We want our own six-axis robot arm for loading machine tools, sold on its pedestal with a small air gripper. The buyers are rental firms. They put a unit into a turning shop for a few months, then crane it out and send it to the next one, so it gets knocked about in coolant mist at 5 to 45 °C. Their fitters must be able to change wear parts on site and set the axes' zero again with hand tools, without opening a joint. We plan 1,500 a year, and each should cost us under €15,000 without the control cabinet.

It has to carry 20 kg at the flange, with the load's centre up to 75 mm in front of it and 75 mm off its axis, and reach 1,717 mm from the base axis to the wrist's centre. Machines stand all round it, so the base must swing at least 320°. The three big axes should do 150°/s, the wrist axes 350°/s, and it should repeat within ±0.1 mm. The shoulder belongs 750 to 1,000 mm above the floor. Everything together stays under 400 kg. ISO 10218-1 applies: a big axis that runs into the end of its travel at full load and speed mustn't break anything. If power or air fails, the arm stays put and keeps its part.

What it must fit: tools to ISO 9409-1-40-4-M6; our cabinet, 200 V three-phase and 2 kW; eight M16 floor anchors at the corners and mid-sides of a 500 mm square; and the cell's floor beam, with four M12 screws on 110 × 80 mm, centred 115 mm above the floor, its face 125 mm to the right of the base axis. The gripper takes turned parts up to 1.5 kg by a stem of 8 to 12 mm, on 5 bar. We have our own machining, gear cutting, sheet metal, welding and paint, and the usual suppliers for castings of all kinds, forgings, mouldings, extrusions, heat treatment and plating.

**Design reasoning**

## Dividing up the reach

A shoulder 150 mm in front of the base axis, a lower arm of 760 mm and an elbow-to-wrist line of √(795² + 140²) = 807 mm give the 1,717 mm. The axes are S (base), L (shoulder), U (elbow), R (forearm roll), B (wrist bend) and T (flange). The shoulder lies 505 mm above the robot's foot, on a 360 mm pedestal: 865 mm above the floor.

The worst standing load comes with the arm stretched out level. The load makes 196 N × 1.75 m = 343 N m about L. The links, estimated at 60 kg m, add 590, so L holds about 930 N m. U holds about 320. The load's centre is √(180² + 75²) = 195 mm from the wrist's centre, which puts 38 N m on R and B. T sees 15.

## Where the motors sit

| Choice | Alternative | Why it loses |
|---|---|---|
| U drive at the elbow | At the shoulder, with a push rod | Saves 17.5 kg × 0.76 m × 9.81 = 130 N m on L, which the L drive can spare; the rod adds bearings and takes room behind the arm |
| S motor beside a hollow reducer | Motor on the axis | Fills the middle, so the cables must follow the whole swing outside |
| B and T motors in the forearm, with belts | At the elbow, with concentric shafts | Saves 16 N m of U's 320, for two long tubes and their bearings |
| Aluminium arm links | Iron | The lower arm alone gains more than 20 kg |

## Torque, axis by axis

All torques are in N m. The gearing is counted at 80% efficiency.

| Axis | Holds | Motor gives | Reducer rating | Speed |
|---|---|---|---|---|
| S | – | 8.3 × 118 × 0.8 = 783 | 980 | 197°/s |
| L | 930 | 10.6 × 145.6 × 0.8 = 1,235 | 1,225 | 175°/s |
| U | 320 | 4.8 × 121 × 0.8 = 465 | 412 | 187°/s |
| R | 38 | 1.27 × 83.3 × 0.8 = 85 | 51 | 400°/s |
| B | 38 | 0.64 × 86.7 × 0.8 = 44 | 44 | 400°/s |
| T | 15 | 0.64 × 50 × 0.8 = 26 | 21 | 600°/s |

S, L and U use cycloidal reducers; R, B and T use strain-wave units. All six are bought with their main bearings inside. The fastest large motor, on L, turns at 4,250 of its 4,500 rpm. The fastest small one, on B, turns at 5,780 of 6,000.

S has a spur pair of 38 and 122 teeth ahead of its 36.75:1 reducer. In that place the reducer divides the pair's play: 0.16 mm at a 91.5 mm radius becomes 0.08 mm at full reach.

The S reducer's bearing may be tilted by 2,450 N m. The stretched arm makes about 1,080 at rest, so the controller's ramps must keep acceleration within the remainder.

## Links and their joints

The lower arm is a closed box with 11 mm walls, because S twists it whenever the arm is raised. Cables inside would need openings, so the conduit lies in a trough on the outer wall, under a sheet guard. Two 36 mm windows in the trough's floor hold the core.

Twenty-one M10 screws clamp the arm to the L reducer. Hardened washers spread each preload to 180 MPa on the casting. The joint slips at about 40 kN × 1.28 m (sum of radii) × 0.14 = 7,200 N m, against L's peak of 3,060.

Twelve M6 hold the forearm on a 122 mm circle. U's full peak of 1,029 N m adds 4 × 1,029 / (12 × 0.122) = 2.8 kN at the worst screw. A run into U's stop at rated load and speed, 26 kN × 0.11 m = 2,860 N m, adds at most 7.8 kN. Each screw is preloaded to 14 kN.

In the wrist, a belt, a cross shaft on the B axis and a pair of mitre gears drive T. Shims of 0.1 to 0.9 mm set the mesh.

## Ending a swing of more than 320°

A fixed lug with a 60 mm buffer on each side, met by a 53 mm dog at 150 mm radius, leaves at most 360 − 45 − 20 = 295°. So the dog pushes a loose slider 28.5° along a track in the base, up to a buffer at either end. That gives ±180°.

The S buffer is hard urethane, 35 × 35 × 60 mm. At an estimated modulus of 130 MPa its stiffness is 130 × 35² / 60 = 2,650 N/mm. An estimated 920 J then squeezes it by 26 mm, at 70 kN. Cast lugs take the blow on all three big axes, not screws.

## Materials and processes at 1,500 a year

The cost target rules out milling the links from solid, and this volume doesn't carry pressure dies of their size. Sand casting needs 1.5° of draft and machining stock on the seats.

| Pieces | Material | Process |
|---|---|---|
| Base, turret | Cast iron | Sand cast, milled; low down, their weight costs L nothing |
| Lower arm, casing, forearm, wrist body | A356, T6 | Sand cast, all but the wrist body with cores, milled |
| Casing, forearm and board covers | A356 | Gravity die cast; one forearm cover fits both sides |
| Pedestal | S235 | Laser-cut plates and sawn tube, welded, top faced afterwards |
| Arm guard, sheet covers, brackets, motor plates | DC01, S235 | Laser, some bent |
| S gears | 42CrMo4 | Hobbed, teeth induction hardened, bore ground |
| Shafts, R housing, tool flange, cable tube | C45 | Turned |
| Stop slider; stop dog | S235; C45 | Milled; sawn |
| Pulleys, bearing housings, wrist cap | 6061-T6 | Turned |
| Tool post; bracket and fingers | 6061-T6 | Turned; milled |

Motors, reducers, bearings, seals, belts, mitre gears, valve, air union and gripper are bought.

## Cables and hoses

The harness rises through a 50 mm tube on the S axis. Between its holds in base and turret, its wires lie loose over 600 mm and twist singly. A conduit then bows round the shoulder, runs up the trough and bows into the elbow casing. The wrist's wires pass through a guide tube on the R axis. The gripper's two hoses hang from a rod, with an 830 mm loop for the wrist's motion.

## Losing power or air

Every motor has a spring-applied brake. The valve is bistable, a check valve holds the air in, and if a hose tears, a spring in the gripper keeps 80 N on the jaws. In the vees that gives 80 × 1.41 × 2 × 0.15 = 34 N of friction, over twice the 15 N of part weight; a spring of 55 N would give only 23. The other 19 N hold the 1.5 kg part against 12.7 m/s² of braking, so with a part in the jaws the controller's ramps keep to 6 m/s². Swung level at 150°/s and full reach, the part is also pulled outward at 2.62² × 1.93 = 13 m/s². With weight and ramp that makes √(9.8² + 13² + 6²) = 17 m/s², or 26 N, which the spring still holds. At S's full 197°/s it would be 38 N, so there, and when several axes turn at once, the controller must keep the part to the same 17 m/s². When the power fails, the brakes may stop the arm harder, but then the air still helps, with 122 + 80 = 202 N on the jaws. To open them, the air's 122 N at 5 bar leave 42 over the spring.

## Building and servicing it

The S reducer, turret and base are joined first and set on the pedestal's dowels. The lower arm, elbow and R cartridge follow. The harness is laid into the open trough before the guard closes. Then come the forearm and wrist, the covers and the gripper.

The belts lie under covers. For the R belt, the wrist's harness is also unplugged and drawn back. The encoder battery comes out with a hatch. Each joint has a pair of reamed holes for a gauge pin at its zero. Two M16 eye bolts carry the unit on the crane, with its arm folded and on its pedestal. One of them takes most of the 359 kg; it is rated for 700 kg in a straight pull and 500 at 45°, where an M12 ends at 340 and 240. The pedestal's centre lies 53 mm beside the line between the eyes, so that of the whole unit lies 53 × 88 / 359 = 13 mm beside it. That is some 300 mm below the eyes, so the unit hangs 2 to 3° out of plumb. The 45° rating holds only in line with the ring, so thin washers under the collars must turn both rings toward the slings; the model shows the lower one crosswise. Both eyes come out before the arm works: at L −95° and U −85° the wrist comes within 165 mm of the L axis, and the upper eye reaches 194 mm.

## Check against the brief

- **20 kg with its offset:** the drives' ratings hold it at rest; acceleration and fatigue of the castings are to be tested.
- **Reach, shoulder height, swing:** met, at 1,717 mm, 865 mm (of 750 to 1,000) and 360° (of at least 320).
- **Speeds:** to be tested under load. The gearing allows at least 175 and 400°/s, but lifting the stretched arm at 150°/s briefly asks 930 × 2.62 / 0.8 = 3,050 W of L's 2,200 W motor.
- **±0.1 mm:** to be tested.
- **Under 400 kg:** met on the mass budget of 359 kg; to be confirmed by weighing.
- **Running into a stop:** to be tested on S, missed on L and U. With rotor energy and no braking, S brings about 1,130 J, which makes 77 kN. In such a crash on L or U, links can touch: arm on turret, or forearm on shoulder hub. Their stop lugs must act earlier, so that the links stay clear; that costs some travel. How far the buffers give in such a crash has to be worked out first, and U's longer lug needs the place of the gauge pin's hole, 9° past its end.
- **Power or air failure:** to be tested. L's brake has to hold 930 / 145.6 = 6.4 N m, and the spring's grip of 34 N leaves 8 over the 26 that a full swing asks. That counts on a friction of 0.15; if oily parts bring only 0.1, the grip is 23 N and the controller must keep them to 15 m/s².
- **2 kW at 200 V:** to be tested over a working cycle; the motors' ratings add up to 5.75 kW. The stretched lift alone briefly asks 3,050 W; on 2 kW it would reach only 2,000 × 0.8 / 930 = 1.72 rad/s, or 99°/s. What does our cabinet give at peak? If no more, it needs a stronger supply.
- **Flange, anchors, floor beam:** met, with four M6 on a 40 mm circle, eight 18 mm holes on the 500 mm square, and four M12 on 110 × 80 mm, 115 mm up, on a face 125 mm to the right.
- **Stems of 8 to 12 mm:** met; the vees close on 7.8 mm and open to 13.4. The open fingertips are only 9 mm apart, so thicker stems must enter endways.
- **Coolant mist, 5 to 45 °C:** missed at the turret's cable space, which is open where the conduit leaves. A rubber boot round the conduit must close it; its shape has to be worked out, since the conduit bows there with every move of L. The 3 mm gap under the turret also lets mist into the base's drum, which needs a drain through its wall. The rest is to be tested: the gear rooms have lip seals, and strips of cellular rubber fill two 6 mm gaps under the base's foot, which would let mist in from below.
- **Service on site:** met for belts, battery and zeroing; missed for the S buffers and the lip seals inside the joints, which need a joint opened. Changing the harness through S and R is still to be tried. The base's drum needs a covered opening beside each S buffer, its strength to be checked: in a crash the slider, pushed at both ends, bears outward on that wall with 2 × 77 × sin 18° = 48 kN. Could the buyer have the seals changed in a workshop between hires?
- **Knocks between hires:** to be tested. The hose rod yields at about 300 N on its tip, so it must come off for the road, with its plate's four screws.
- **1,500 a year:** the processes suit it.
- **€15,000:** not costed; prices for the motors and reducers are needed first. Sand-cast links, the shared forearm cover and one pulley used in four places serve it.

The model that follows doesn't have the earlier stop lugs, the boot and the drum's drain and openings yet. They hold up its release, and so do the costing and the answers about the seals and the cabinet.

design.py (build123d, millimetres) builds the pieces and their assembly, and ends with product, the parts list, where each made piece names the folder of its shop programs. Its other words: bodies: what moves as one, the first standing still; joins: how the copies of a body hold; joints: a tree, each at 0 in the pose drawn; stops: copies that meet at the end of a range; couples: gears, screws, belts and cables; followers: pushed along until they touch; order: each copy with the way it comes from, and how far; show: about six seconds of the product at work; stands: false if it is held, hung or bolted down; mounted: what a wall, door or bench holds; pushed: stays until it is moved on; yearly: how many are made in a year; spec: the ratings, loads, sizes and flows of such a product; drives: what moves each axis; tools: tool points with their payload; harnesses: wires and cables with their ends, holds and runs, cut to length. Part 1 of 5:

FILE: design.py
"""Six-axis industrial arm, 20 kg payload, 1,717 mm reach, on its pedestal, with valve, hose rod and gripper."""

import functools
import math
from typing import NamedTuple

from build123d import *


# ---------------------------------------------------------------- axes
PEDESTAL_HEIGHT = 360
SHOULDER_OFFSET, SHOULDER_HEIGHT = 150, 505
LOWER_ARM, ELBOW_OFFSET, FOREARM, WRIST = 760, 140, 795, 105
POSE = {"S": -45, "L": -4, "U": -42.5, "R": 0, "B": -51.5, "T": 0}  # from upright lower arm and level forearm
# The controller keeps these ranges, and keeps the tool off the robot and its pedestal. That of U counts from the lower arm
TRAVEL = {"S": (-180, 180), "L": (-110, 155), "U": (-85, 150), "R": (-200, 200), "B": (-140, 140), "T": (-360, 360)}

# Each link has its own frame: x forward, y to the left, z up.
AT_BASE = Pos(0, 0, PEDESTAL_HEIGHT)
AT_TURRET = AT_BASE * Rot(0, 0, POSE["S"])
AT_ARM = AT_TURRET * Pos(SHOULDER_OFFSET, 0, SHOULDER_HEIGHT) * Rot(0, POSE["L"], 0)
AT_CASING = AT_ARM * Pos(0, 0, LOWER_ARM) * Rot(0, -POSE["U"], 0) * Pos(0, 0, ELBOW_OFFSET)
AT_FOREARM = AT_CASING * Rot(POSE["R"], 0, 0)
AT_WRIST = AT_FOREARM * Pos(FOREARM, 0, 0) * Rot(0, -POSE["B"], 0)
AT_FLANGE = AT_WRIST * Rot(POSE["T"], 0, 0)

SHOULDER = (SHOULDER_OFFSET, SHOULDER_HEIGHT)  # the L axis in the turret
ELBOW = (0, -ELBOW_OFFSET)  # the U axis in the casing
FORK_TIP = (FOREARM, 0)  # the B axis in the forearm
CENTRE = (0, 0)

# ---------------------------------------------------------------- shop standards
DRAFT = math.tan(math.radians(1.5))
STOCK_DRAFT = math.tan(math.radians(1.1))  # on faces that are machined afterwards
LEAD_IN = 0.5
EDGE_BREAK = 0.4  # cut edges that a hand meets are chamfered by this on the mill, or tumbled
PILOT_PLAY = 0.04  # comes off every spigot, twice over 100
PRESS = 0.02  # aluminium seats are warmed to take their bearings
WARM_PRESS = 0.03  # the wrist body still grips its bearing at 60 C
SLOT_PLAY = 0.5  # each way along the slot of a dowel that only clocks a piece
FLOAT = 0.5  # end room at a second bearing, where a reducer already locates the shaft
PITCH = {3: 0.5, 4: 0.7, 5: 0.8, 6: 1, 8: 1.25, 10: 1.5, 12: 1.75, 16: 2}
CLEARANCE = {3: 3.4, 4: 4.5, 5: 5.5, 6: 6.6, 8: 9, 10: 11, 12: 13.5, 16: 18}
HEAD = {3: 5.5, 4: 7, 5: 8.5, 6: 10, 8: 13, 10: 16, 12: 18, 16: 24}
HEX_KEY = {3: 2.5, 4: 3, 5: 4, 6: 5, 8: 6, 10: 8, 12: 10, 16: 14}
RUN_OUT = 3  # pitches of drilled hole under a blind thread
DRILL_POINT = 0.3  # of the diameter, at 118 degrees
REAMING, REAMER_ROOM = 0.2, 1  # what a reamer takes off the diameter; drilled hole under a blind reamed one
# Each joint has a pair of reamed holes that a gauge pin passes at the axis's zero, for zeroing the encoder anew
HOME_PIN, WRIST_HOME_PIN = 6, 4


# ================================================================ features
class Holes(NamedTuple):
    """Equal holes in the face at level `at` that looks toward `side`.

    kind: through, blind, tap, tap through, ream, dowel (reamed and blind), recess (flat floor) or seat (a fit, with lead-in)."""

    side: str
    at: float
    spots: list
    d: float
    depth: float
    kind: str = "through"
    fine: float = 0

    @property
    def pitch(self):
        return self.fine or PITCH[self.d]


def point(axis, level, spot=CENTRE):
    """The point at a level along an axis; spot gives the two other coordinates in the order x, y, z."""
    values = list(spot)
    values.insert("xyz".index(axis[-1]), level)
    return Vector(*values)


def way(side):
    return point(side, -1 if side[0] == "-" else 1)


def seat(side, level, spot=CENTRE, turn=0):
    """A place whose z points toward side."""
    across = (0, 1, 0) if side[-1] == "x" else (1, 0, 0)
    return Plane(point(side, level, spot), across, way(side)).location * Rot(0, 0, turn)


def polar(radius, angle, centre=CENTRE):
    return centre[0] + radius * math.cos(math.radians(angle)), centre[1] + radius * math.sin(math.radians(angle))


def bolt_circle(d, count, first=0, centre=CENTRE):
    return [polar(d / 2, first + 360 * k / count, centre) for k in range(count)]


def four(width, height, centre=CENTRE):
    return [(centre[0] + i * width / 2, centre[1] + j * height / 2) for i, j in ((-1, -1), (1, -1), (1, 1), (-1, 1))]


def corners(*rows):
    """The circles that round a counter-clockwise polygon of (u, v, radius); hollow corners get a negative radius."""
    circles = []
    for before, (u, v, radius), after in zip(rows[-1:] + rows[:-1], rows, rows[1:] + rows[:1]):
        back, on = (Vector(p[0] - u, p[1] - v).normalized() for p in (before, after))
        middle = Vector(u, v) + (back + on).normalized() * radius / math.sin(math.radians(back.get_angle(on)) / 2)
        circles.append((middle.X, middle.Y, math.copysign(radius, on.cross(back).Z)))
    return circles


def oblong(u0, u1, v0, v1, radius):
    return corners((u0, v0, radius), (u1, v0, radius), (u1, v1, radius), (u0, v1, radius))


def disc(d, centre=CENTRE):
    return [(*centre, d / 2)]


def dowel_slot(d, spot, pilot):
    """It fits a dowel across, and points at the pilot or first dowel that locates the piece."""
    angle = math.degrees(math.atan2(spot[1] - pilot[1], spot[0] - pilot[0]))
    return [(*polar(k * SLOT_PLAY, angle, spot), (d + PILOT_PLAY / 2) / 2) for k in (-1, 1)]


def sector(inner, outer, first, last, radius, centre=CENTRE):
    """A part of a ring between two angles, with round corners."""
    out, within = outer - radius + 0.005, inner + radius + 0.005  # a short tangent joins each corner to its arc
    a, b, c, d = [
        (*polar(r, angle + k * math.degrees(math.asin(radius / r)), centre), radius)
        for r, angle, k in ((out, first, 1), (out, last, -1), (within, last, -1), (within, first, 1))
    ]
    return [a, (*centre, outer), b, c, (*centre, -inner), d]


def swung(rows, angle, centre=CENTRE):
    """Rows of (u, v, radius), turned about their origin, which then lies at centre."""
    return [(*polar(u, angle, polar(v, angle + 90, centre)), radius) for u, v, radius in rows]


def bends(circles, inset=0):
    """Each arc of the outline that runs round a row of circles: centre, signed radius, first and last angle."""
    normals = []
    for a, b in zip(circles, circles[1:] + circles[:1]):
        heading = math.atan2(b[1] - a[1], b[0] - a[0])
        normals.append(math.degrees(heading - math.acos((a[2] - b[2]) / math.dist(a[:2], b[:2]))))
    return [
        ((u, v), r - inset, first, first + ((last - first) % 360 if r > 0 else -((first - last) % 360)))
        for (u, v, r), first, last in zip(circles, normals[-1:] + normals[:-1], normals)
    ]


def outline(circles, axis, level, inset=0):
    """A sketch across an axis: arcs of the circles, joined by their tangents."""
    if len(circles) == 1:
        return Face(Wire.make_circle(circles[0][2] - inset, Plane(seat("+" + axis, level, circles[0][:2]))))
    arcs = [[point(axis, level, polar(r, a, c)) for a in (a0, (a0 + a1) / 2, a1)] for c, r, a0, a1 in bends(circles, inset)]
    edges = []
    for arc, following in zip(arcs, arcs[1:] + arcs[:1]):
        edges += [Edge.make_three_point_arc(*arc), Edge.make_line(arc[2], following[0])]
    return Face(Wire(edges))


def slab(circles, axis, start, end, mode=Mode.ADD):
    """Extrudes an outline between two levels."""
    extrude(outline(circles, axis, start), end - start, dir=point(axis, 1), mode=mode)


def block(x, y, z, mode=Mode.ADD):
    """A box between two values each of x, y and z."""
    with Locations((min(x), min(y), min(z))):
        Box(*(abs(b - a) for a, b in (x, y, z)), align=Align.MIN, mode=mode)


def rim(shape, axis, level):
    """The edges that lie at a level."""
    k = "xyz".index(axis)
    return [e for e in shape.edges() if all(abs(tuple(e @ t)[k] - level) < 1e-3 for t in (0, 0.3, 0.6))]


def tapered(circles, axis, levels, rounds=(0, 0)):
    """A body through (level, inset) rows of one outline, its first and last edge rounded."""
    with BuildPart() as body:
        loft([outline(circles, axis, *row) for row in levels], ruled=True)
        for radius, (level, _) in zip(rounds, (levels[0], levels[-1])):
            if radius:
                fillet(rim(body, axis, level), radius)
    return body.part


def drafted(circles, axis, start, end, parting=0, rounds=(0, 0), draft=DRAFT):
    """A cast body that has the outline at the parting and leans in from there."""
    levels = [start, parting, end] if min(start, end) < parting < max(start, end) else [start, end]
    return tapered(circles, axis, [(level, abs(level - parting) * draft) for level in levels], rounds)


def blend(body, addition, radius):
    """Adds a solid to a casting, with a fillet where they meet."""
    add(addition)
    fillet(body.edges(Select.NEW), radius)


def prism(circles, axis, start, end):
    with BuildPart() as solid:
        slab(circles, axis, start, end)
    return solid.part


def turned(profile, axis="z", centre=CENTRE, mode=Mode.ADD):
    """Revolves a profile of (radius, level) about an axis."""
    sketch = Face(Wire.make_polygon([point(axis, level, (centre[0] - r, centre[1])) for r, level in profile]))
    revolve(sketch, Axis(point(axis, 0, centre), point(axis, 1)), mode=mode)


def stepped(outside, inside=(), edge=LEAD_IN):
    """The profile of a round piece from rows of (diameter, from, to); every outer corner is chamfered."""
    out = [(d / 2, z) for d, *ends in outside for z in ends]
    bore = [(d / 2, z) for d, *ends in inside for z in ends] or [(0, out[0][1]), (0, out[-1][1])]
    sharp, profile = [Vector(*p) for p in out + bore[::-1]], []
    for before, corner, after in zip(sharp[-1:] + sharp[:-1], sharp, sharp[1:] + sharp[:1]):
        legs = (before - corner, after - corner)
        broken = edge and corner.X and legs[1].cross(legs[0]).Z > 0 and min(leg.length for leg in legs) > 1.5 * edge
        profile += [corner + leg.normalized() * edge for leg in legs] if broken else [corner]
    return [(round(p.X, 3), round(p.Y, 3)) for p in profile]


def ring(d, bore, start, end, axis="z", centre=CENTRE, edge=0, mode=Mode.ADD):
    low, high = sorted((start, end))
    turned(stepped([(d, low, high)], [(bore, low, high)], edge), axis, centre, mode)


def hole_profile(holes):
    """Half the section of one hole, from its mouth at level 0 downward."""
    r, depth = holes.d / 2, holes.depth
    if holes.kind in ("tap", "dowel"):
        core, floor = (r - holes.pitch / 2, depth + RUN_OUT * holes.pitch) if holes.kind == "tap" else (r - REAMING / 2, depth + REAMER_ROOM)
        return [(0, 0), (r, 0), (r, -depth), (core, -depth), (core, -floor), (0, -floor)]
    mouth = [(r + LEAD_IN, 0), (r, -LEAD_IN)] if holes.kind == "seat" else [(r, 0)]
    return [(0, 0), *mouth, (r, -depth), (0, -depth)]


def drill(*patterns):
    """Cuts patterns of holes."""
    for holes in patterns:
        with BuildPart(mode=Mode.PRIVATE) as cutter:
            turned(hole_profile(holes))
        add([seat(holes.side, holes.at, spot) * cutter.part for spot in holes.spots], mode=Mode.SUBTRACT, clean=False)


def threads(*patterns):
    """The tapped holes of a bought unit."""
    return [
        {"male": False, "d": h.d, "pitch": h.pitch, "from": (p := point(h.side, h.at, spot)), "to": p - way(h.side) * h.depth}
        for h in patterns if h.kind.startswith("tap") for spot in h.spots
    ]


# ================================================================ faces that the drives share with the castings
# Large servomotors: 130 flange, pilot 110, four M8 on 145; small ones: 60 flange, pilot 50, four M5 on 70
BIG_PILOT, BIG_CIRCLE, SMALL_PILOT, SMALL_CIRCLE = 110, 145, 50, 70
S_MODULE, S_PINION_TEETH, S_GEAR_TEETH = 1.5, 38, 122
S_MOTOR_ANGLE, S_MOTOR_FACE = 125, 265
S_MOTOR = polar(S_MODULE * (S_PINION_TEETH + S_GEAR_TEETH) / 2, S_MOTOR_ANGLE)
S_OUTPUT_FACE = 95
S_OUTPUT_SPOTS = bolt_circle(135, 9)
S_CASE_SPOTS = bolt_circle(233, 14, S_MOTOR_ANGLE)[1:]  # the pinion takes the place of one
ARM_FACE = -125  # the outputs of the L and U reducers
L_MOTOR_FACE, U_MOTOR_FACE = 22, 30
L_GROUP = [(72, -25.5), (72, -8.5), (72, 8.5), (72, 25.5), (52, -12), (52, 12), (33, 0)]  # radius and angle in each group of screws
L_OUTPUT_SPOTS = [polar(r, middle + a) for middle in (30, 150, 270) for r, a in L_GROUP]
L_CASE_SPOTS = bolt_circle(204, 16, 11.25)
U_OUTPUT_SPOTS = [(x, z) for x in (-40, 40) for z in (-30, 0, 30)]
U_CASE_SPOTS = bolt_circle(175, 16, 11.25)
CARRIER_DOWELS = {j: Holes("-y", ARM_FACE, [(0, z)], 10, 13, "dowel") for j, z in (("L", 60), ("U", 48))}
# Hardened washers (300 HV) spread each screw's preload to 180 MPa on the cast arm; the joints slip at 7,200 and 2,300 N m
OUTPUT_WASHERS = {"L": (10.5, 20, 2), "U": (13, 24, 2.5)}  # ISO 7089
R_HOUSING_SPOTS = bolt_circle(123, 8, 22.5)
FOREARM_SPOTS, FOREARM_WASHER = bolt_circle(122, 12, 15), (6.4, 12, 1.6)  # M6 at 14 kN each, on hardened washers to ISO 7089
FOREARM_DOWEL, R_HOME = (0, -59), (0, 61)
B_CASE_SPOTS = bolt_circle(83, 12, 15)
B_OUTPUT_SPOTS = [polar(30, a) for a in range(60, 301, 48)]
T_CASE_SPOTS = bolt_circle(71, 8, 22.5)
T_INPUT_SPOTS = bolt_circle(82, 6)
T_HOLDER_SPOTS = bolt_circle(48, 4, 45)
THIN_BEARING = (35, 47, 7)  # 6807


def about(centre, spots):
    return [(centre[0] + u, centre[1] + v) for u, v in spots]


# ================================================================ end stops
# Just past each end of the ranges of S, L and U, a block of hard urethane is squeezed against a cast lug; no screw or pin takes the blow.
# At rated load and speed, and 130 MPa of secant modulus: S 920 J, 26 mm, 70 kN; L 570 J, 16 mm, 71 kN; U 150 J, 12 mm, 26 kN.
OVERRUN = 0.5  # degrees
BUFFERS = {"S": (35, 35, 60), "L": (60, 22, 35), "U": (22, 22, 25)}  # radial, along the axis, along the blow
BUFFER_WEB, BUFFER_Y, LUG_TOP, LUG_STOCK = 5, -110, -120.5, 3
BUFFER_HOLES = {j: Holes("+z", BUFFER_WEB, spots, CLEARANCE[5], BUFFER_WEB) for j, spots in (("L", bolt_circle(34, 2)), ("U", [CENTRE]))}
STOP_RADIUS = {"S": 150, "L": 162, "U": 110}

# S makes a whole turn, so its dog pushes a slider along a greased track in the base, up to a buffer at either end.
# The slider lies between a curb and the drum's wall, and the turret keeps it down. The dog stands in a pocket of the turret
DOG, DOG_MITRE, DOG_SUNK, DOG_PITCH = (30, 53, 35), 10, 15, 22  # radial, along its path, high
DOG_HOLES = {
    "heads": Holes("+z", DOG[2], bolt_circle(DOG_PITCH, 2, 90), 17, 10.5, "recess"),
    "screws": Holes("+z", DOG[2] - 10.5, bolt_circle(DOG_PITCH, 2, 90), CLEARANCE[10], DOG[2] - 10.5),
}
SLIDER_RADII, SLIDER_HALF, SLIDER_LEVELS = (133, 170), 18, (104, 162)
SLIDER_OUTLINE, SLIDER_TRAVEL = sector(*SLIDER_RADII, 180 - SLIDER_HALF, 180 + SLIDER_HALF, 2), SLIDER_HALF + DOG_MITRE + OVERRUN
S_BUFFER_ANGLE = SLIDER_TRAVEL + SLIDER_HALF + math.degrees(math.atan2(BUFFERS["S"][2], 2 * STOP_RADIUS["S"] - BUFFERS["S"][0]))
S_BED, S_BED_TOP, S_CURB, S_CURB_TOP = sector(114, 180, 86, 274, 8), 106, sector(117, 131, 124, 236, 5), 124
S_TRACK = sector(SLIDER_RADII[0] - 0.3, SLIDER_RADII[1] + 0.3, 116, 244, 10.5)
S_LUG = [(129, BUFFERS["S"][2] / 2), (176, BUFFERS["S"][2] / 2), (164, 70), (112, 70)]
S_LUGS = [swung(corners(*[(u, k * v, 3) for u, v in S_LUG[::k]]), 180 + k * S_BUFFER_ANGLE) for k in (-1, 1)]

# L: both buffers sit on a lug of the lower arm, and meet the ends of a lug under the turret's hub.
L_LUG, L_LUG_SPAN = (-8, 36), (STOP_RADIUS["L"] - BUFFERS["L"][0] / 2, STOP_RADIUS["L"] + BUFFERS["L"][0] / 2)
L_TIPS = (L_LUG[0] - BUFFERS["L"][2], L_LUG[1] + BUFFERS["L"][2])
L_ENDS = (OVERRUN - TRAVEL["L"][0], -OVERRUN - TRAVEL["L"][1])
TURRET_LUG = corners(
    *swung([(L_TIPS[0], 114, 3), (L_TIPS[0], 197, 5)], L_ENDS[0], SHOULDER), *swung([(L_TIPS[1], 197, 5), (L_TIPS[1], 100, 3)], L_ENDS[1], SHOULDER))
L_TRACKS = [swung(oblong(L_TIPS[0] - 30, L_TIPS[1] + 30, 110, 208, 10), end, SHOULDER) for end in L_ENDS]  # room for the buffers' bulge
L_TRACK_FLOOR = -95

# U: each buffer sits on a lug of the casing, the upper one facing back and the lower one down; a lug of the lower arm meets them.
U_LUG_FACES = (20, -102)
CASING_LUGS = [
    corners((U_LUG_FACES[0] - LUG_STOCK, -41.5, 3), (55, -56, 4), (55, -19, 8), (U_LUG_FACES[0] - LUG_STOCK, -19, 3)),  # it carries the home mark
    corners((94, U_LUG_FACES[1] - LUG_STOCK, 3), (126, U_LUG_FACES[1] - LUG_STOCK, 3), (126, -69, 5), (73, -69, 4)),
]
CASING_LUG_WEBS = [[(x - 5, z - 7, radius) for x, z, radius in lug] for lug in CASING_LUGS]  # they join the lugs to the hub
U_LUG_ENDS = (
    math.degrees(math.atan2(STOP_RADIUS["U"] - BUFFERS["U"][0] / 2, U_LUG_FACES[0] - BUFFERS["U"][2])) + TRAVEL["U"][1] + OVERRUN,
    math.degrees(math.atan2(U_LUG_FACES[1] - BUFFERS["U"][2] - ELBOW[1], STOP_RADIUS["U"] + BUFFERS["U"][0] / 2)) + 360 + TRAVEL["U"][0] - OVERRUN,
)
U_LUG, U_LUG_TOP = sector(99, 123, *U_LUG_ENDS, 2, (0, LOWER_ARM)), -100


def dog_corners(beyond=0, play=0):
    half = DOG[0] / 2 + beyond
    return [(x, k * (DOG[1] / 2 + play + x * math.tan(math.radians(DOG_MITRE)))) for x, k in ((-half, -1), (half, -1), (half, 1), (-half, 1))]


DOG_POCKET = corners(*[(STOP_RADIUS["S"] + x, y, 5.5) for x, y in dog_corners(7, 0.05)])


def make_stop_dog():
    with BuildPart() as dog:
        with BuildSketch():
            Polygon(*dog_corners(), align=None)
        extrude(amount=DOG[2])
        drill(*DOG_HOLES.values())
    return dog.part


def make_stop_slider():
    with BuildPart() as slider:
        slab(SLIDER_OUTLINE, "z", *SLIDER_LEVELS)
    return slider.part


def make_buffer(joint):
    """Its back on z = 0; the heads of its screws lie deeper than it is ever squeezed."""
    length = BUFFERS[joint][2]
    with BuildPart() as buffer:
        Box(*BUFFERS[joint], align=(Align.CENTER, Align.CENTER, Align.MIN))
        if joint in BUFFER_HOLES:
            drill(Holes("+z", length, BUFFER_HOLES[joint].spots, 9.5, length - BUFFER_WEB, "recess"), BUFFER_HOLES[joint])
    return buffer.part


# ================================================================ pedestal
FLOOR_PLATE, FLOOR_THICK, FLOOR_HOLE_PITCH, FLOOR_HOLE = 600, 15, 250, 18
COLUMN, COLUMN_WALL, COLUMN_RADIUS = 220, 8, 20
FOOT, FOOT_THICK, FOOT_RADIUS, ANCHOR_SQUARE = 375, 22, 20, 335
TOP_THICK, PAD_THICK = 23, 15
COLUMN_ENDS = (FLOOR_THICK - PEDESTAL_HEIGHT, -TOP_THICK)
FOOT_OUTLINE = oblong(-FOOT / 2, FOOT / 2, -FOOT / 2, FOOT / 2, FOOT_RADIUS)
FLOOR_OUTLINE = oblong(-FLOOR_PLATE / 2, FLOOR_PLATE / 2, -FLOOR_PLATE / 2, FLOOR_PLATE / 2, 30)
PAD_OUTLINE = oblong(-82, 82, -310, -180, 5)
ANCHORS = four(ANCHOR_SQUARE, ANCHOR_SQUARE)
FLOOR_HOLES = Holes("+z", COLUMN_ENDS[0], [(i * FLOOR_HOLE_PITCH, j * FLOOR_HOLE_PITCH) for i in (-1, 0, 1) for j in (-1, 0, 1) if i or j], FLOOR_HOLE, FLOOR_THICK)
VENT, VENT_SPOTS = 9, four(120, 120)  # they vent the column, and hold its plates on the mill
FLOOR_VENTS = Holes("+z", COLUMN_ENDS[0], VENT_SPOTS, VENT, FLOOR_THICK)
FOOT_DOWEL, FOOT_DOWELS = 10, four(250, 340)
FOOT_SLOT = dowel_slot(FOOT_DOWEL, FOOT_DOWELS[2], FOOT_DOWELS[0])  # the pedestal's first dowel locates the foot, the second clocks it
TOP_MIDDLE, TOP_STOCK = (-112, 112), 2  # the seat is faced round it; it lies in the base's hollow
TOP_VENTS = Holes("+z", TOP_STOCK, VENT_SPOTS, VENT, TOP_THICK + TOP_STOCK)
TOP_HOLES = {"anchors": Holes("+z", 0, ANCHORS, 16, TOP_THICK, "tap through"), "dowels": Holes("+z", 0, FOOT_DOWELS[::2], FOOT_DOWEL, TOP_THICK, "ream")}
PAD_HOLES = Holes("-y", -COLUMN / 2 - PAD_THICK, four(110, 80, (0, -245)), 12, PAD_THICK, "tap through")


def make_floor_plate():
    with BuildPart() as plate:
        slab(FLOOR_OUTLINE, "z", -PEDESTAL_HEIGHT, COLUMN_ENDS[0])
        drill(FLOOR_HOLES, FLOOR_VENTS)
    return plate.part


def make_column():
    with BuildPart() as column:
        with BuildSketch(Plane.XY.offset(COLUMN_ENDS[0])):
            RectangleRounded(COLUMN, COLUMN, COLUMN_RADIUS)
            RectangleRounded(COLUMN - 2 * COLUMN_WALL, COLUMN - 2 * COLUMN_WALL, COLUMN_RADIUS - COLUMN_WALL, mode=Mode.SUBTRACT)
        extrude(amount=COLUMN_ENDS[1] - COLUMN_ENDS[0])
    return column.part


def make_top_plate():
    with BuildPart() as plate:
        slab(FOOT_OUTLINE, "z", -TOP_THICK, 0)
        block(TOP_MIDDLE, TOP_MIDDLE, (0, TOP_STOCK))
        drill(*TOP_HOLES.values(), TOP_VENTS)
    return plate.part


def make_beam_pad():
    """The cell's floor beam is screwed to it."""
    with BuildPart() as pad:
        slab(PAD_OUTLINE, "y", PAD_HOLES.at, -COLUMN / 2)
        drill(PAD_HOLES)
    return pad.part


# ================================================================ base
DRUM, DRUM_TOP, DRUM_WALL = 382, 160, 14
BASE_FLOOR = (74, 90)
BASE_PAD, BASE_PAD_TOP = 200, 100
BOX_BACK, BOX_HALF, BOX_TOP, BOARD_PAD_TOP = -305, 109, 135, 139
BOARD_PAD, BOARD_PAD_ROOT = oblong(BOX_BACK - 1.5, -245, -88, 88, 6), BOX_TOP - 4
FRONT_BOSS_END, FRONT_BOSS_HALF, FRONT_BOSS_RADIUS, FOOT_BLEND = 204, 84, 10, 5
BOX_ROOM_HALF, BOX_ROOM = 91, (12, 123)
BASE_PARTING = -3
CABLE_TUBE, CABLE_TUBE_SEAT, CABLE_TUBE_BORE = 60, 57, 50
BOARD_CENTRE, BOARD_SIZE, BOARD_SCREWS = (-276, -18), (40, 76), (31, 67)
BOARD_WAY = (-276, 42)
GREASE_PORT, SPARE_PORT = bolt_circle(78, 2, 90)  # both hold the casting on the mill; the second is then plugged for good
BASE_CLAMP, BASE_CLAMP_SPOTS = (-202, 0), bolt_circle(33, 2, 90)  # behind the pedestal's edge, so that its screws are reached from outside
S_HOME = polar(217, 165)
FOOT_RELIEF, FOOT_RELIEFS = 6, [oblong(-100, 100, y, y + 80, 20) for y in (-215, 135)]  # between the foot's corner pads
FOOT_STRIP_LENGTH, FOOT_STRIP_SIDES = 200, (178, 186)  # under the foot's rim, outside the hollow
BOARD_COVER_SPOTS = [(-262, 71), (-290, -71)]
PLATE_SPOTS = [(y, z) for y in (-98, 98) for z in (16, 68, 120)]
BASE_HOLES = {
    "reducer": Holes("+z", BASE_PAD_TOP, [CENTRE], 170, BASE_PAD_TOP - S_OUTPUT_FACE, "seat"),
    "tube": Holes("+z", S_OUTPUT_FACE, [CENTRE], CABLE_TUBE_SEAT, 22, "seat"),
    "washers": Holes("+z", FOOT_THICK + 1, ANCHORS, 32, 2, "recess"),
    "anchors": Holes("-z", 0, ANCHORS, CLEARANCE[16], FOOT_THICK),
    "dowels": Holes("-z", 0, FOOT_DOWELS[:2] + FOOT_DOWELS[3:], FOOT_DOWEL, FOOT_THICK, "ream"),
    "heads": Holes("-z", BASE_FLOOR[0] - 1, S_OUTPUT_SPOTS, 22, 2, "recess"),
    "output": Holes("+z", S_OUTPUT_FACE, S_OUTPUT_SPOTS, CLEARANCE[12], 21),
    "plate": Holes("-x", BOX_BACK, PLATE_SPOTS, 5, 11, "tap"),
    "board": Holes("+z", BOARD_PAD_TOP, four(*BOARD_SCREWS, BOARD_CENTRE), 3, 7, "tap"),
    "board cover": Holes("+z", BOARD_PAD_TOP, BOARD_COVER_SPOTS, 5, 10, "tap"),
    "board way": Holes("+z", BOARD_PAD_TOP, [BOARD_WAY], 24, 16),
    "grease": Holes("-z", BASE_FLOOR[0], [GREASE_PORT, SPARE_PORT], 10, S_OUTPUT_FACE - BASE_FLOOR[0], "tap through"),
    "clamp heads": Holes("-z", 0, about(BASE_CLAMP, BASE_CLAMP_SPOTS), 11, 6, "recess"),
    "clamp": Holes("-z", 6, about(BASE_CLAMP, BASE_CLAMP_SPOTS), CLEARANCE[6], BOX_ROOM[0] - 6),
    "home": Holes("+z", BOX_TOP, [S_HOME], HOME_PIN, 6, "dowel"),
}


def base_body(stock=0):
    with BuildPart() as body:
        add(drafted(disc(DRUM), "z", BASE_PARTING, DRUM_TOP + stock, BASE_PARTING))
        blend(body, drafted(oblong(BOX_BACK - 5.5, -120, -BOX_HALF, BOX_HALF, 7), "z", BASE_PARTING, BOX_TOP, BASE_PARTING, (0, 3)), 8)
        blend(body, drafted(oblong(130, FRONT_BOSS_END, -FRONT_BOSS_HALF, FRONT_BOSS_HALF, FRONT_BOSS_RADIUS), "z", BASE_PARTING, 54, BASE_PARTING, (0, 4)), 5)
        blend(body, drafted(FOOT_OUTLINE, "z", BASE_PARTING, FOOT_THICK, BASE_PARTING, (0, 3)), FOOT_BLEND)
        add(drafted(BOARD_PAD, "z", BOARD_PAD_ROOT, BOARD_PAD_TOP + stock, BOARD_PAD_ROOT))
        add(drafted(disc(DRUM - 2 * DRUM_WALL - 8), "z", BASE_FLOOR[1], DRUM_TOP + 5, DRUM_TOP + 5, (8, 0)), mode=Mode.SUBTRACT)
        add(drafted(disc(BASE_PAD), "z", BASE_FLOOR[1] - 2, BASE_PAD_TOP + stock, BASE_FLOOR[1] - 2))
        for shape, top in ((S_BED, S_BED_TOP), (S_CURB, S_CURB_TOP), *[(lug, S_BED_TOP + BUFFERS["S"][1]) for lug in S_LUGS]):
            add(tapered(shape, "z", [(z, (z - S_BED_TOP) * DRAFT) for z in (BASE_FLOOR[1] - 2, top)]))
    return body.part


def base_room(reach=5):
    """The hollow under the floor and in the connector box; it runs out by reach."""
    with BuildPart() as room:
        add(drafted(disc(DRUM - 2 * DRUM_WALL), "z", -reach, BASE_FLOOR[0], BASE_PARTING, (0, 8)))
        add(drafted(oblong(BOX_BACK - 15 - reach, -193, -BOX_ROOM_HALF, BOX_ROOM_HALF, 10), "z", *BOX_ROOM, BOX_ROOM[0], (0, 5)))
        add(drafted(oblong(-220, -140, -60, 60, 10), "z", BOX_ROOM[0], BASE_FLOOR[0] - 9, BOX_ROOM[0], (0, 5)))
    return room.part


def make_base():
    with BuildPart() as base:
        add(base_body())
        add(base_room(), mode=Mode.SUBTRACT)
        split(bisect_by=Plane.XY)
        split(bisect_by=Plane.YZ.offset(BOX_BACK))
        slab(S_TRACK, "z", SLIDER_LEVELS[0], S_BED_TOP, Mode.SUBTRACT)
        slab(FOOT_SLOT, "z", 0, FOOT_THICK, Mode.SUBTRACT)
        drill(*BASE_HOLES.values())
        for relief in FOOT_RELIEFS:
            slab(relief, "z", 0, FOOT_RELIEF, Mode.SUBTRACT)
    return base.part


def make_foot_strip():
    """It keeps mist out of the gap between two of the foot's pads; drawn as squeezed."""
    with BuildPart() as strip:
        block((-FOOT_STRIP_LENGTH / 2, FOOT_STRIP_LENGTH / 2), FOOT_STRIP_SIDES, (0, FOOT_RELIEF))
    return strip.part


BOARD_COVER_OUTLINE, BOARD_COVER_TOP, BOARD_COVER_WALL = oblong(-305, -247, -86, 86, 9), 211, 3.5
PILLAR, PILLAR_STUD = 65, 8
PILLAR_HOLE = Holes("+z", PILLAR, [CENTRE], 5, 11, "tap")
BOARD_COVER_HOLES = Holes("+z", BOARD_COVER_TOP, BOARD_COVER_SPOTS, CLEARANCE[5], BOARD_COVER_TOP - BOARD_PAD_TOP - PILLAR)


def board_cover_body(stock=0):
    return drafted(BOARD_COVER_OUTLINE, "z", BOARD_PAD_TOP - stock, BOARD_COVER_TOP, BOARD_PAD_TOP - 2, (0, 5))


def board_cover_room():
    levels = (BOARD_PAD_TOP - 2, BOARD_COVER_TOP - BOARD_COVER_WALL)
    with BuildPart() as room:
        add(tapered(BOARD_COVER_OUTLINE, "z", [(z, BOARD_COVER_WALL + (z - levels[0]) * DRAFT) for z in levels], (0, 2.5)))
        for spot in BOARD_COVER_SPOTS:
            add(drafted(disc(11, spot), "z", BOARD_PAD_TOP + PILLAR, BOARD_COVER_TOP, BOARD_COVER_TOP), mode=Mode.SUBTRACT)
    return room.part


def make_board_cover():
    with BuildPart() as cover:
        add(board_cover_body())
        add(board_cover_room(), mode=Mode.SUBTRACT)
        drill(BOARD_COVER_HOLES)
    return cover.part


# ================================================================ turret
TURRET_UNDERSIDE, RING, DECK, TURRET_DRUM, TURRET_WALL = 163, 456, 272, 380, 12
RING_PROFILE = [(RING / 2, 181), (RING / 2 - 3, 184), (208, 187), (205, 198), (202, 201), (194, 203), (TURRET_DRUM / 2, 209), (0, 219)]
RING_PAD, RING_PAD_RADIUS = oblong(-148, -74, 176, 209, 5), 210  # takes the marks for the sense of S
SHOULDER_HUB, SHOULDER_HUB_FACE, L_CASE_FACE, L_PAD = 258, -112, -80, 184
SIDE_ROOT, SIDE_FACE, SIDE_COVER_THICK = -60, -156, 3
SIDE_OUTLINE = corners((-92, 220, 10), (78, 220, 10), (78, 292, 10), (44, 350, 10), (-15, 379, 30), (-92, 274, 10))
SIDE_WINDOW = corners((-56, 238, 14), (52, 238, 14), (52, 290, 14), (38, 340, 14), (-20, 340, 14), (-56, 282, 14))
SIDE_SPOTS = [(-74, 266), (-17, 354), (66, 270), (66, 240)]
SIDE_STEP, SIDE_STEP_FACE = oblong(60, 122, 210, 292, 8), -144
DECK_FACE, DECK_COVER_THICK = 268.5, 3
DECK_OUTLINE = corners((-160, -98, 10), (-128, -98, 10), (-128, 22, 10), (-187, 22, 10), (-185, -40, 90))
DECK_SPOTS = [(-148, -87), (-171, -36), (-176, 12), (-139, 12)]
DECK_WINDOW = [(-148, -55, 13), (-152, -14, 13)]
S_SEAT_RUN_OUT = 12  # the motor's seat is milled out through the deck's rim
S_MOTOR_SEAT = [(*polar(k * S_SEAT_RUN_OUT, S_MOTOR_ANGLE, spot), 20) for k, spot in zip((1, 0, 0, 1), bolt_circle(132, 4, S_MOTOR_ANGLE + 45, S_MOTOR))]
S_GREASE = (S_MOTOR[0], 232)  # where the old grease comes out
EYE, EYE_FACE = (-104, -80), 350
# For the crane the arm is folded to L 20 and U -60. The robot's centre of mass then lies under the line between the two eyes, close to the upper one;
# with the pedestal it lies 13 beside that line.
HUB_EYE, HUB_EYE_FACE = (SHOULDER_OFFSET, -18), SHOULDER_HEIGHT + SHOULDER_HUB / 2 + 1
L_HOME = polar(118, 110)
S_MOTOR_CLEAR = DECK + 28  # up to here the S motor's seat cuts into the upright's foot
MOTOR_WAY, MOTOR_WAY_BOSS, MOTOR_WAY_ROOT, MOTOR_WAY_FACE = (105, 292), 58, 60, 146  # where the S and L motors' cables leave
# The upright, section by section: height, back, front, right side, left side, x of the left side, radius of the right front
UPRIGHT = [
    (200, -92, 186, -176, 168, 60, 165),
    (260, -92, 184, -148, 148, 78, 140),
    (320, -86, 190, -116, 112, 96, 96),
    (380, -66, 210, -100, 62, 120, 60),
    (440, -38, 240, -97, 20, 150, 36),
    (500, -4, 258, -97, 10, 170, 30),
    (560, 36, 245, -97, 10, 170, 30),
]
TURRET_HOLES = {
    "S pilot": Holes("-z", TURRET_UNDERSIDE, [CENTRE], 199, 42, "seat"),
    "tube seal": Holes("-z", 205, [CENTRE], 75, 8, "seat"),
    "tube": Holes("-z", 213, [CENTRE], 64, 12, "recess"),
    "S case": Holes("-z", TURRET_UNDERSIDE, S_CASE_SPOTS, 10, 19, "tap"),
    "ring": Holes("-z", TURRET_UNDERSIDE, bolt_circle(434, 12), 10, 24, "tap through"),  # for a cell's own cams
    "stop": Holes("-z", TURRET_UNDERSIDE + DOG_SUNK, about((STOP_RADIUS["S"], 0), DOG_HOLES["screws"].spots), 10, 18, "tap"),
    "S home": Holes("-z", TURRET_UNDERSIDE, [S_HOME], HOME_PIN, 24, "ream"),
    "S motor pilot": Holes("+z", S_MOTOR_FACE, [S_MOTOR], BIG_PILOT, 7, "seat"),
    "pinion": Holes("+z", S_MOTOR_FACE - 7, [S_MOTOR], 66, 86, "recess"),
    "S motor": Holes("+z", S_MOTOR_FACE, bolt_circle(BIG_CIRCLE, 4, S_MOTOR_ANGLE + 45, S_MOTOR), 8, 16, "tap"),
    "deck cover": Holes("+z", DECK_FACE, DECK_SPOTS, 5, 8, "tap"),
    "eye collar": Holes("+z", EYE_FACE + 7, [EYE], 37, 7, "recess"),
    "eye": Holes("+z", EYE_FACE, [EYE], 16, 28, "tap"),
    "hub eye collar": Holes("+z", HUB_EYE_FACE + 4, [HUB_EYE], 37, 4, "recess"),
    "hub eye": Holes("+z", HUB_EYE_FACE, [HUB_EYE], 16, 28, "tap"),
    "L home": Holes("-y", SHOULDER_HUB_FACE, about(SHOULDER, [L_HOME]), HOME_PIN, 8, "dowel"),
    "L flange": Holes("-y", SHOULDER_HUB_FACE, [SHOULDER], 224, L_CASE_FACE - SHOULDER_HUB_FACE, "recess"),
    "L pilot": Holes("-y", L_CASE_FACE, [SHOULDER], 186, 40, "seat"),
    "L case": Holes("-y", L_CASE_FACE, about(SHOULDER, L_CASE_SPOTS), 10, 20, "tap"),
    "side cover": Holes("-y", SIDE_FACE, SIDE_SPOTS, 6, 11, "tap"),
    "L motor pilot": Holes("+y", L_MOTOR_FACE, [SHOULDER], BIG_PILOT, 7, "seat"),
    "L seal": Holes("+y", L_MOTOR_FACE - 7, [SHOULDER], 55, 12, "seat"),
    "L input": Holes("+y", L_MOTOR_FACE - 19, [SHOULDER], 46, 18, "recess"),
    "L motor": Holes("+y", L_MOTOR_FACE, bolt_circle(BIG_CIRCLE, 4, 45, SHOULDER), 8, 16, "tap"),
    "L grease": Holes("+y", L_MOTOR_FACE, [polar(75, 90, SHOULDER)], 10, 38, "tap through"),
    "S grease seat": Holes("+y", 184, [S_GREASE], 18, 16, "recess"),
    "S grease": Holes("+y", 168, [S_GREASE], 10, 38, "tap through"),
    "motor way": Holes("+y", MOTOR_WAY_FACE, [MOTOR_WAY], 36, 14, "seat"),
}


def upright_section(z, back, front, right, left, left_x, radius, inset=0):
    """Flat toward the arm, round in front and slanted past the S motor; it leans in from y = 0."""
    back, front, right, left = back + 1.2 * inset, front - inset, right + inset, left - 1.5 * inset
    lean, edge, pull = -right * DRAFT * 1.5, 14, 0.57
    spans = [
        [(back, -inset), (back + lean, right + edge)],
        [(back + lean, right + edge), (back + lean * 1.1, right + edge * (1 - pull)), (back + lean + edge * (1 - pull), right), (back + lean + edge, right)],
        [(back + lean + edge, right), (front - radius, right)],
        [(front - radius, right), (front - radius * (1 - pull) * radius / 165, right), (front - lean, right * pull), (front, 0)],
        [(front, 0), (front - left * DRAFT * 1.5, left * pull), (left_x + (front - left_x) * pull, left * 0.9), (left_x, left)],
        [(left_x, left), (left_x - 25, left), (left_x - 35, left * 0.8), (back, -inset)],
    ]
    return Face(Wire([Edge.make_bezier(*[(x, y, z) for x, y in span]) for span in spans]))


def deck_drum(inset, bottom):
    """The round rear half under the deck, flat where the side cover sits."""
    with BuildPart() as drum:
        ring(TURRET_DRUM - 1 - 2 * inset, 0, bottom, DECK + 10)
        add(drafted(oblong(-230, 84 - inset, 150, DECK - inset, 10), "y", -200, 200), mode=Mode.INTERSECT)
        split(bisect_by=Plane.XZ.offset(-SIDE_FACE - 4 - inset), keep=Keep.BOTTOM)
    return drum.part


@functools.cache
def turret_body(stock=0):
    with BuildPart() as upright:
        loft([upright_section(*row) for row in UPRIGHT])
        for track in L_TRACKS:
            add(drafted(track, "y", L_TRACK_FLOOR, SIDE_FACE, SIDE_FACE), mode=Mode.SUBTRACT)
    with BuildPart() as pad:
        add(drafted(RING_PAD, "y", -RING_PAD_RADIUS, -100, -100))
        ring(2 * RING_PAD_RADIUS, 0, TURRET_UNDERSIDE, DECK, mode=Mode.INTERSECT)
    with BuildPart() as body:
        turned([(0, TURRET_UNDERSIDE - 12), (RING / 2, TURRET_UNDERSIDE - 12), *RING_PROFILE])
        add(drafted(oblong(-260, 260, TURRET_UNDERSIDE - 5.8, 260, 10), "y", -240, 240, draft=STOCK_DRAFT), mode=Mode.INTERSECT)
        add(deck_drum(0, 200))
        add([pad.part, upright.part])
        add(drafted(disc(SHOULDER_HUB, SHOULDER), "y", SHOULDER_HUB_FACE, 14, 0, (5, 12)))
        add(drafted(oblong(HUB_EYE[0] - 22, HUB_EYE[0] + 22, 600, HUB_EYE_FACE + 3, 8), "y", HUB_EYE[1] - 21, 4))  # keeps the eye's hole off the grease
        add(drafted(disc(L_PAD, SHOULDER), "y", 5, L_MOTOR_FACE + 3))
        add(drafted(SIDE_OUTLINE, "y", SIDE_FACE - stock, SIDE_ROOT, SIDE_ROOT))
        add(drafted(SIDE_STEP, "y", SIDE_STEP_FACE, SIDE_ROOT, SIDE_ROOT, (3, 0)))
        add(drafted(oblong(EYE[0] - 22, EYE[0] + 40, 240, EYE_FACE + 6, 12), "y", EYE[1] - 22, 12, 0, (8, 8)))
        add(drafted(disc(MOTOR_WAY_BOSS, MOTOR_WAY), "y", MOTOR_WAY_ROOT, MOTOR_WAY_FACE + stock, MOTOR_WAY_ROOT))
        add(tapered(TURRET_LUG, "y", [(y, (L_TRACK_FLOOR - y) * DRAFT) for y in (LUG_TOP, -60)]))
    return body.part


@functools.cache
def turret_room(reach=5):
    """The hollow for the harness, with two of its openings"""
    with BuildPart() as room:
        add(deck_drum(TURRET_WALL, 180))
        loft([upright_section(*row, TURRET_WALL) for row in UPRIGHT[:5]])
        split(bisect_by=Plane.XZ.offset(-SIDE_FACE - 4 - TURRET_WALL), keep=Keep.BOTTOM)  # a whole wall under the side cover's seat
        add(drafted(disc(284, SHOULDER), "y", -130, 120, 120), mode=Mode.SUBTRACT)
        turned([(0, 170), (140, 170), (132, 205), (118, 219), (0, 221)], mode=Mode.SUBTRACT)  # roof of the gear room
        add(tapered(S_MOTOR_SEAT, "z", [(170, -TURRET_WALL - 1), (S_MOTOR_CLEAR, -TURRET_WALL), (S_MOTOR_CLEAR + 30, -5)]), mode=Mode.SUBTRACT)
        slab(L_TRACKS[1], "y", SIDE_FACE, L_TRACK_FLOOR + TURRET_WALL, Mode.SUBTRACT)
        turned([(0, 190), (30, 190), (24, 210), (0, 210)], centre=(STOP_RADIUS["S"], 0), mode=Mode.SUBTRACT)  # over the dog's screws
        for spot in DECK_SPOTS:
            turned([(0, 250), (9, 250), (14, DECK), (0, DECK)], centre=spot, mode=Mode.SUBTRACT)
        add(drafted(SIDE_WINDOW, "y", SIDE_FACE - reach, SIDE_ROOT, SIDE_ROOT))
        add(drafted(disc(34, MOTOR_WAY), "y", MOTOR_WAY_ROOT, MOTOR_WAY_FACE + reach, MOTOR_WAY_ROOT))
    return room.part


def l_grease_room(reach=5):
    return drafted(disc(178, SHOULDER), "y", SHOULDER_HUB_FACE - reach, -8, SHOULDER_HUB_FACE, (0, 6))


def gear_room(reach=8):
    with BuildPart() as room:
        add(drafted(disc(191), "z", TURRET_UNDERSIDE - reach, 201, TURRET_UNDERSIDE, (0, 4)))
        add(drafted(disc(58, S_MOTOR), "z", 176, 254, 176, (4, 4)))
    return room.part


def make_turret():
    with BuildPart() as turret:
        add(turret_body())
        add(turret_room(), mode=Mode.SUBTRACT)
        add(l_grease_room(), mode=Mode.SUBTRACT)
        split(bisect_by=Plane.XY.offset(TURRET_UNDERSIDE))
        slab(S_MOTOR_SEAT, "z", S_MOTOR_FACE, DECK + 60, Mode.SUBTRACT)
        slab(disc(L_PAD + 2, SHOULDER), "y", L_MOTOR_FACE, L_MOTOR_FACE + 22, Mode.SUBTRACT)
        slab(SIDE_OUTLINE, "y", SIDE_FACE - 30, SIDE_FACE, Mode.SUBTRACT)
        slab(DECK_OUTLINE, "z", DECK_FACE, DECK + 2, Mode.SUBTRACT)
        slab(DECK_WINDOW, "z", DECK - TURRET_WALL - 4, DECK, Mode.SUBTRACT)
        slab(DOG_POCKET, "z", TURRET_UNDERSIDE, TURRET_UNDERSIDE + DOG_SUNK, Mode.SUBTRACT)
        drill(*TURRET_HOLES.values())
    return turret.part


# ================================================================ lower arm
ARM_OUTLINE = [(0, 0, 121), (487, 235, -400), (686, 600, -600), (0, LOWER_ARM, 93), (-453, 555, -400), (-201, 195, -150)]
ARM_BACK, ARM_PADS, ARM_PARTING, ARM_OUTSIDE, ARM_WALL = -123, -120, -160, -234, 11
ARM_HUB_FLOOR, ARM_PAD_DISCS = -162, ((200, CENTRE), (162, (0, LOWER_ARM)))
U_HOME = polar(108, 290)
HOME_BOSS = [(U_HOME[0], LOWER_ARM + U_HOME[1] + z, radius) for z, radius in ((0, 9), (26, 13))]  # the gauge pin's hole crosses the box in it
ARM_MARK, ARM_MARK_FACE = corners(*[(*spot, 3) for spot in bolt_circle(34, 4, 15, polar(85, 60, (0, LOWER_ARM)))]), -176  # pad for the home mark of U
ARM_SIDE_VIEW = corners((-100, -140, 5), (-100, 880, 5), (-174, 880, 5), (-174, 715, 150), (ARM_OUTSIDE, 535, 80), (ARM_OUTSIDE, 118, 50), (-167, 0, 80),
    (-167, -140, 5))
# The shank is a closed box from hub to hub. The conduit lies in a trough on its outer wall, under a sheet guard.
TROUGH_FLOOR, HUB_FLOOR = -186, -165.5
ARM_FLOOR_VIEW = corners((HUB_FLOOR, -140, 5), (HUB_FLOOR, 98, 20), (TROUGH_FLOOR, 135, 20), (TROUGH_FLOOR, 655, 20), (HUB_FLOOR, 690, 20), (HUB_FLOOR, 880, 5),
    (-300, 880, 5), (-300, -140, 5))
CELL_SIDES = (ARM_BACK - ARM_WALL, TROUGH_FLOOR + ARM_WALL)
CELL_VIEW = corners((-120, 120, 5), (-120, 678, 5), (-158, 678, 8), (-190, 623, 5), (-190, 168, 5), (-163, 120, 8))
CORE_WINDOW, CORE_WINDOWS = 36, [(16, 225), (16, 440)]  # the core stands in them
# The inner front edge is bevelled, so that it clears turret and casing while the buffers give; in a crash with rotor energy and no braking
# the arm can still touch the turret, until the stop lugs act earlier
AT_BEVEL, BEVEL_VIEW = Pos(87, ARM_BACK) * Rot(0, 0, 40), corners((-23, 640, 150), (-23, 290, 150), (25, 170, 5), (25, 730, 5))
GUARD_THICK = 2
GUARD_OUTLINE = corners((-51, 158, 3), (96, 130, 3), (82, 195, 300), (82, 521, 3), (-49, 506, 3))

GUARD_SPOTS, GUARD_BOSS = [(-32, 211), (68, 186), (68, 464), (-32, 452)], 16
GUARD_HOLES = Holes("-y", ARM_OUTSIDE - GUARD_THICK, GUARD_SPOTS, CLEARANCE[5], GUARD_THICK)
CONDUIT_X, CONDUIT_CLAMPS, CLAMP_SCREWS = 20, (170, 492), bolt_circle(46, 2)
CLAMP_SPOTS = [spot for z in CONDUIT_CLAMPS for spot in about((CONDUIT_X, z), CLAMP_SCREWS)]
ARM_HOLES = {
    "L pilot": Holes("+y", ARM_PADS, [CENTRE], 170, ARM_PADS - ARM_FACE, "seat"),
    "U pilot": Holes("+y", ARM_PADS, [(0, LOWER_ARM)], 134, ARM_PADS - ARM_FACE, "seat"),
    "L heads": Holes("-y", ARM_HUB_FLOOR - 6, [CENTRE], 168, 6, "recess"),
    "U heads": Holes("-y", ARM_HUB_FLOOR - 4, [(0, LOWER_ARM)], 126, 4, "recess"),
    "L output": Holes("-y", ARM_HUB_FLOOR, L_OUTPUT_SPOTS, CLEARANCE[10], ARM_FACE - ARM_HUB_FLOOR),
    "U output": Holes("-y", ARM_HUB_FLOOR, about((0, LOWER_ARM), U_OUTPUT_SPOTS), CLEARANCE[12], ARM_FACE - ARM_HUB_FLOOR),
    "grease": Holes("-y", ARM_HUB_FLOOR, [CENTRE, (0, LOWER_ARM)], 10, ARM_FACE - ARM_HUB_FLOOR, "tap through"),
    "clamps": Holes("-y", TROUGH_FLOOR, CLAMP_SPOTS, 5, ARM_WALL, "tap through"),
    "guard": Holes("-y", ARM_OUTSIDE, GUARD_SPOTS, 5, 11, "tap"),
    "fixture": Holes("-y", TROUGH_FLOOR, four(36, 130, (14, 332)), CLEARANCE[6], ARM_BACK - TROUGH_FLOOR),
    **{name: Holes(side, x, [(BUFFER_Y, STOP_RADIUS["L"] + u) for u, _ in BUFFER_HOLES["L"].spots], 5, 13, "tap")
        for name, side, x in zip(("rear buffer", "front buffer"), ("-x", "+x"), L_LUG)},
    "home": Holes("+y", ARM_BACK, [L_HOME, *about((0, LOWER_ARM), [U_HOME])], HOME_PIN, ARM_BACK - TROUGH_FLOOR, "ream"),
}
# At each hub the pilot locates the reducer's carrier; a dowel that is pressed into the carrier clocks it in a radial slot
ARM_SLOTS = [dowel_slot(pin.d, *about(hub, pin.spots), hub) for pin, (_, hub) in zip(CARRIER_DOWELS.values(), ARM_PAD_DISCS)]
ARM_SLOT_FLOOR = ARM_FACE - 13
L_LUG_TOP, L_LUG_ROOT = BUFFER_Y + BUFFERS["L"][1] / 2, ARM_BACK + 1


def arm_trough():
    with BuildPart() as trough:
        add(tapered(ARM_OUTLINE, "y", [(y, ARM_WALL + (y - ARM_OUTSIDE) * DRAFT) for y in (ARM_PARTING, ARM_OUTSIDE - 10)]))
        slab(ARM_FLOOR_VIEW, "x", -150, 150, Mode.INTERSECT)
        fillet([e for e in trough.edges() if all(v.Y > TROUGH_FLOOR - 1 for v in e.vertices()) and not runs_across(e)], 3)
        for x, z in GUARD_SPOTS:
            boss = [(x, z, GUARD_BOSS / 2), (x + math.copysign(GUARD_BOSS, x), z, GUARD_BOSS)]
            add(drafted(boss, "y", ARM_PARTING, ARM_OUTSIDE - 20, ARM_PARTING), mode=Mode.SUBTRACT)
    return trough.part


def runs_across(edge):
    return edge.geom_type == GeomType.LINE and abs((edge % 0).X) > 0.99


@functools.cache
def arm_body(stock=0):
    with BuildPart() as body:
        add(drafted(ARM_OUTLINE, "y", ARM_BACK, ARM_OUTSIDE - 10, ARM_PARTING, (7, 0)))
        slab(ARM_SIDE_VIEW, "x", -150, 150, Mode.INTERSECT)
        fillet([e for e in body.edges() if all(v.Y < ARM_HUB_FLOOR for v in e.vertices()) and not runs_across(e)], 6)
        add([arm_trough(), AT_BEVEL * prism(BEVEL_VIEW, "y", -90, 90)], mode=Mode.SUBTRACT)
        for d, centre in ARM_PAD_DISCS:
            add(drafted(disc(d, centre), "y", ARM_BACK - 2, ARM_PADS + stock, ARM_BACK - 2))
        add(drafted(oblong(L_LUG[0] - LUG_STOCK, L_LUG[1] + LUG_STOCK, *L_LUG_SPAN, 2.5), "y", ARM_BACK - 2, L_LUG_TOP, ARM_BACK - 2))
        add(drafted(U_LUG, "y", ARM_BACK - 6, U_LUG_TOP, ARM_BACK - 6))
        add(drafted(ARM_MARK, "y", ARM_BACK - 10, ARM_MARK_FACE, ARM_PARTING))
    return body.part


@functools.cache
def arm_room(reach=2):
    """The inside of the box; its two windows run out by reach."""
    with BuildPart() as room:
        add(tapered(ARM_OUTLINE, "y", [(y, ARM_WALL + (y - CELL_SIDES[1]) * DRAFT) for y in CELL_SIDES], (6, 6)))
        slab(CELL_VIEW, "x", -150, 150, Mode.INTERSECT)
        add(AT_BEVEL * prism([(u, v, r + ARM_WALL) for u, v, r in BEVEL_VIEW], "y", -90, 90), mode=Mode.SUBTRACT)
        add(drafted(HOME_BOSS, "y", ARM_BACK, TROUGH_FLOOR, TROUGH_FLOOR, draft=-DRAFT), mode=Mode.SUBTRACT)
        for spot in CORE_WINDOWS:
            add(drafted(disc(CORE_WINDOW, spot), "y", CELL_SIDES[1] + 2, TROUGH_FLOOR - reach, CELL_SIDES[1] + 2))
    return room.part


def make_lower_arm():
    with BuildPart() as arm:
        add(arm_body())
        add(arm_room(), mode=Mode.SUBTRACT)
        for x, k in zip(L_LUG, (-1, 1)):
            block((x, x + 2 * k * LUG_STOCK), (L_LUG_ROOT, L_LUG_TOP), L_LUG_SPAN, Mode.SUBTRACT)
        for slot in ARM_SLOTS:
            slab(slot, "y", ARM_SLOT_FLOOR, ARM_FACE, Mode.SUBTRACT)
        drill(*ARM_HOLES.values())
    return arm.part


def make_arm_guard():
    with BuildPart() as guard:
        slab(GUARD_OUTLINE, "y", GUARD_HOLES.at, ARM_OUTSIDE)
        drill(GUARD_HOLES)
    return guard.part


# ================================================================ casing
CASING_BACK, CASING_NOSE, CASING_TOP, CASING_BOTTOM, CASING_WALL = -104, 225, 77, -71, 8
CASING_RIGHT, CASING_LEFT, COVER_FACE, U_CASE_FACE = -71, 106, -75, -83
CASING_SECTION = [(CASING_RIGHT, -69.5, 8), (0, -72, 60), (CASING_LEFT, -68.5, 14), (CASING_LEFT, 74.5, 14), (0, 78, 60), (CASING_RIGHT, 75.5, 6)]
U_HUB, U_PAD, NOSE_BOSS = 196, 174, 138
GUSSET = corners((50, -195, 10), (195, -50, 5), (50, -50, 5))
GUSSET_SIDES = (-58, 14)
COVER_OUTLINE = corners((-52, -16, 12), (58, -16, 10), (60, -66, 12), (217, -66, 14), (217, 70, 14), (-52, 70, 12))
COVER_WINDOW = corners(
    (-12, -2, 12), (76, -2, 10), (76, -46, 12), (134, -46, 12), (165, -22, 10), (165, 6, 10), (134, 30, 12), (134, 54, 12), (-12, 54, 12))
SPOUT = (168, -8)
STAY_SPOTS = bolt_circle(40, 2, 90, (175, SPOUT[1]))
TIE_BAR_SPOT = (118, -54)
COVER_SPOTS = [(-43, 61), (80, 62), (197, 62), (197, -58), (80, -58), (-43, -7)]
REAR_OUTLINE = oblong(-70, 105, -68, 74, 14)
REAR_SPOTS = [(-60, -58), (-62, 6), (17, 66), (95, 64), (95, -58), (17, -60)]
DRIVE_FACE = -20  # the bulkhead that takes the R drive plate
DRIVE_SEAT = corners((-32, -48.5, 10), (90, -59.5, 10), (90, 59, 10), (-32, 59, 10))
DRIVE_SPOTS, DRIVE_DOWELS = [(-20, -41), (76, -50), (76, 52), (-20, 52)], [(0, -42), (48, 51)]
VALVE_FACE, VALVE_SPOTS = 84, four(76, 56, (126, 0))
SERVICE_FACE, AIR_OUTLET, SIGNAL_OUTLET = 74.5, (20, -28), (20, 8)
U_GREASE, U_PAD_EDGE = polar(73, 270, ELBOW), -73
KEY_WAY = (-56, 0)  # a key reaches the R pulley's set screw through it
R_GREASE = (208, 0)  # in at the top, out at the bottom
HOME_EAR = [(*about(ELBOW, [U_HOME])[0], 9), (*polar(86, 290, ELBOW), 14)]
EAR_HOLE = (-92.5, -201)
U_WAY = (92, -38)  # where the U motor's cables leave
BUFFER_SEATS, BUFFER_SEAT_FLOOR = [((10, U_LUG_FACES[0]), (-46, -16)), ((88, 130), (-112, U_LUG_FACES[1]))], -98  # x and z of what is milled off the lugs
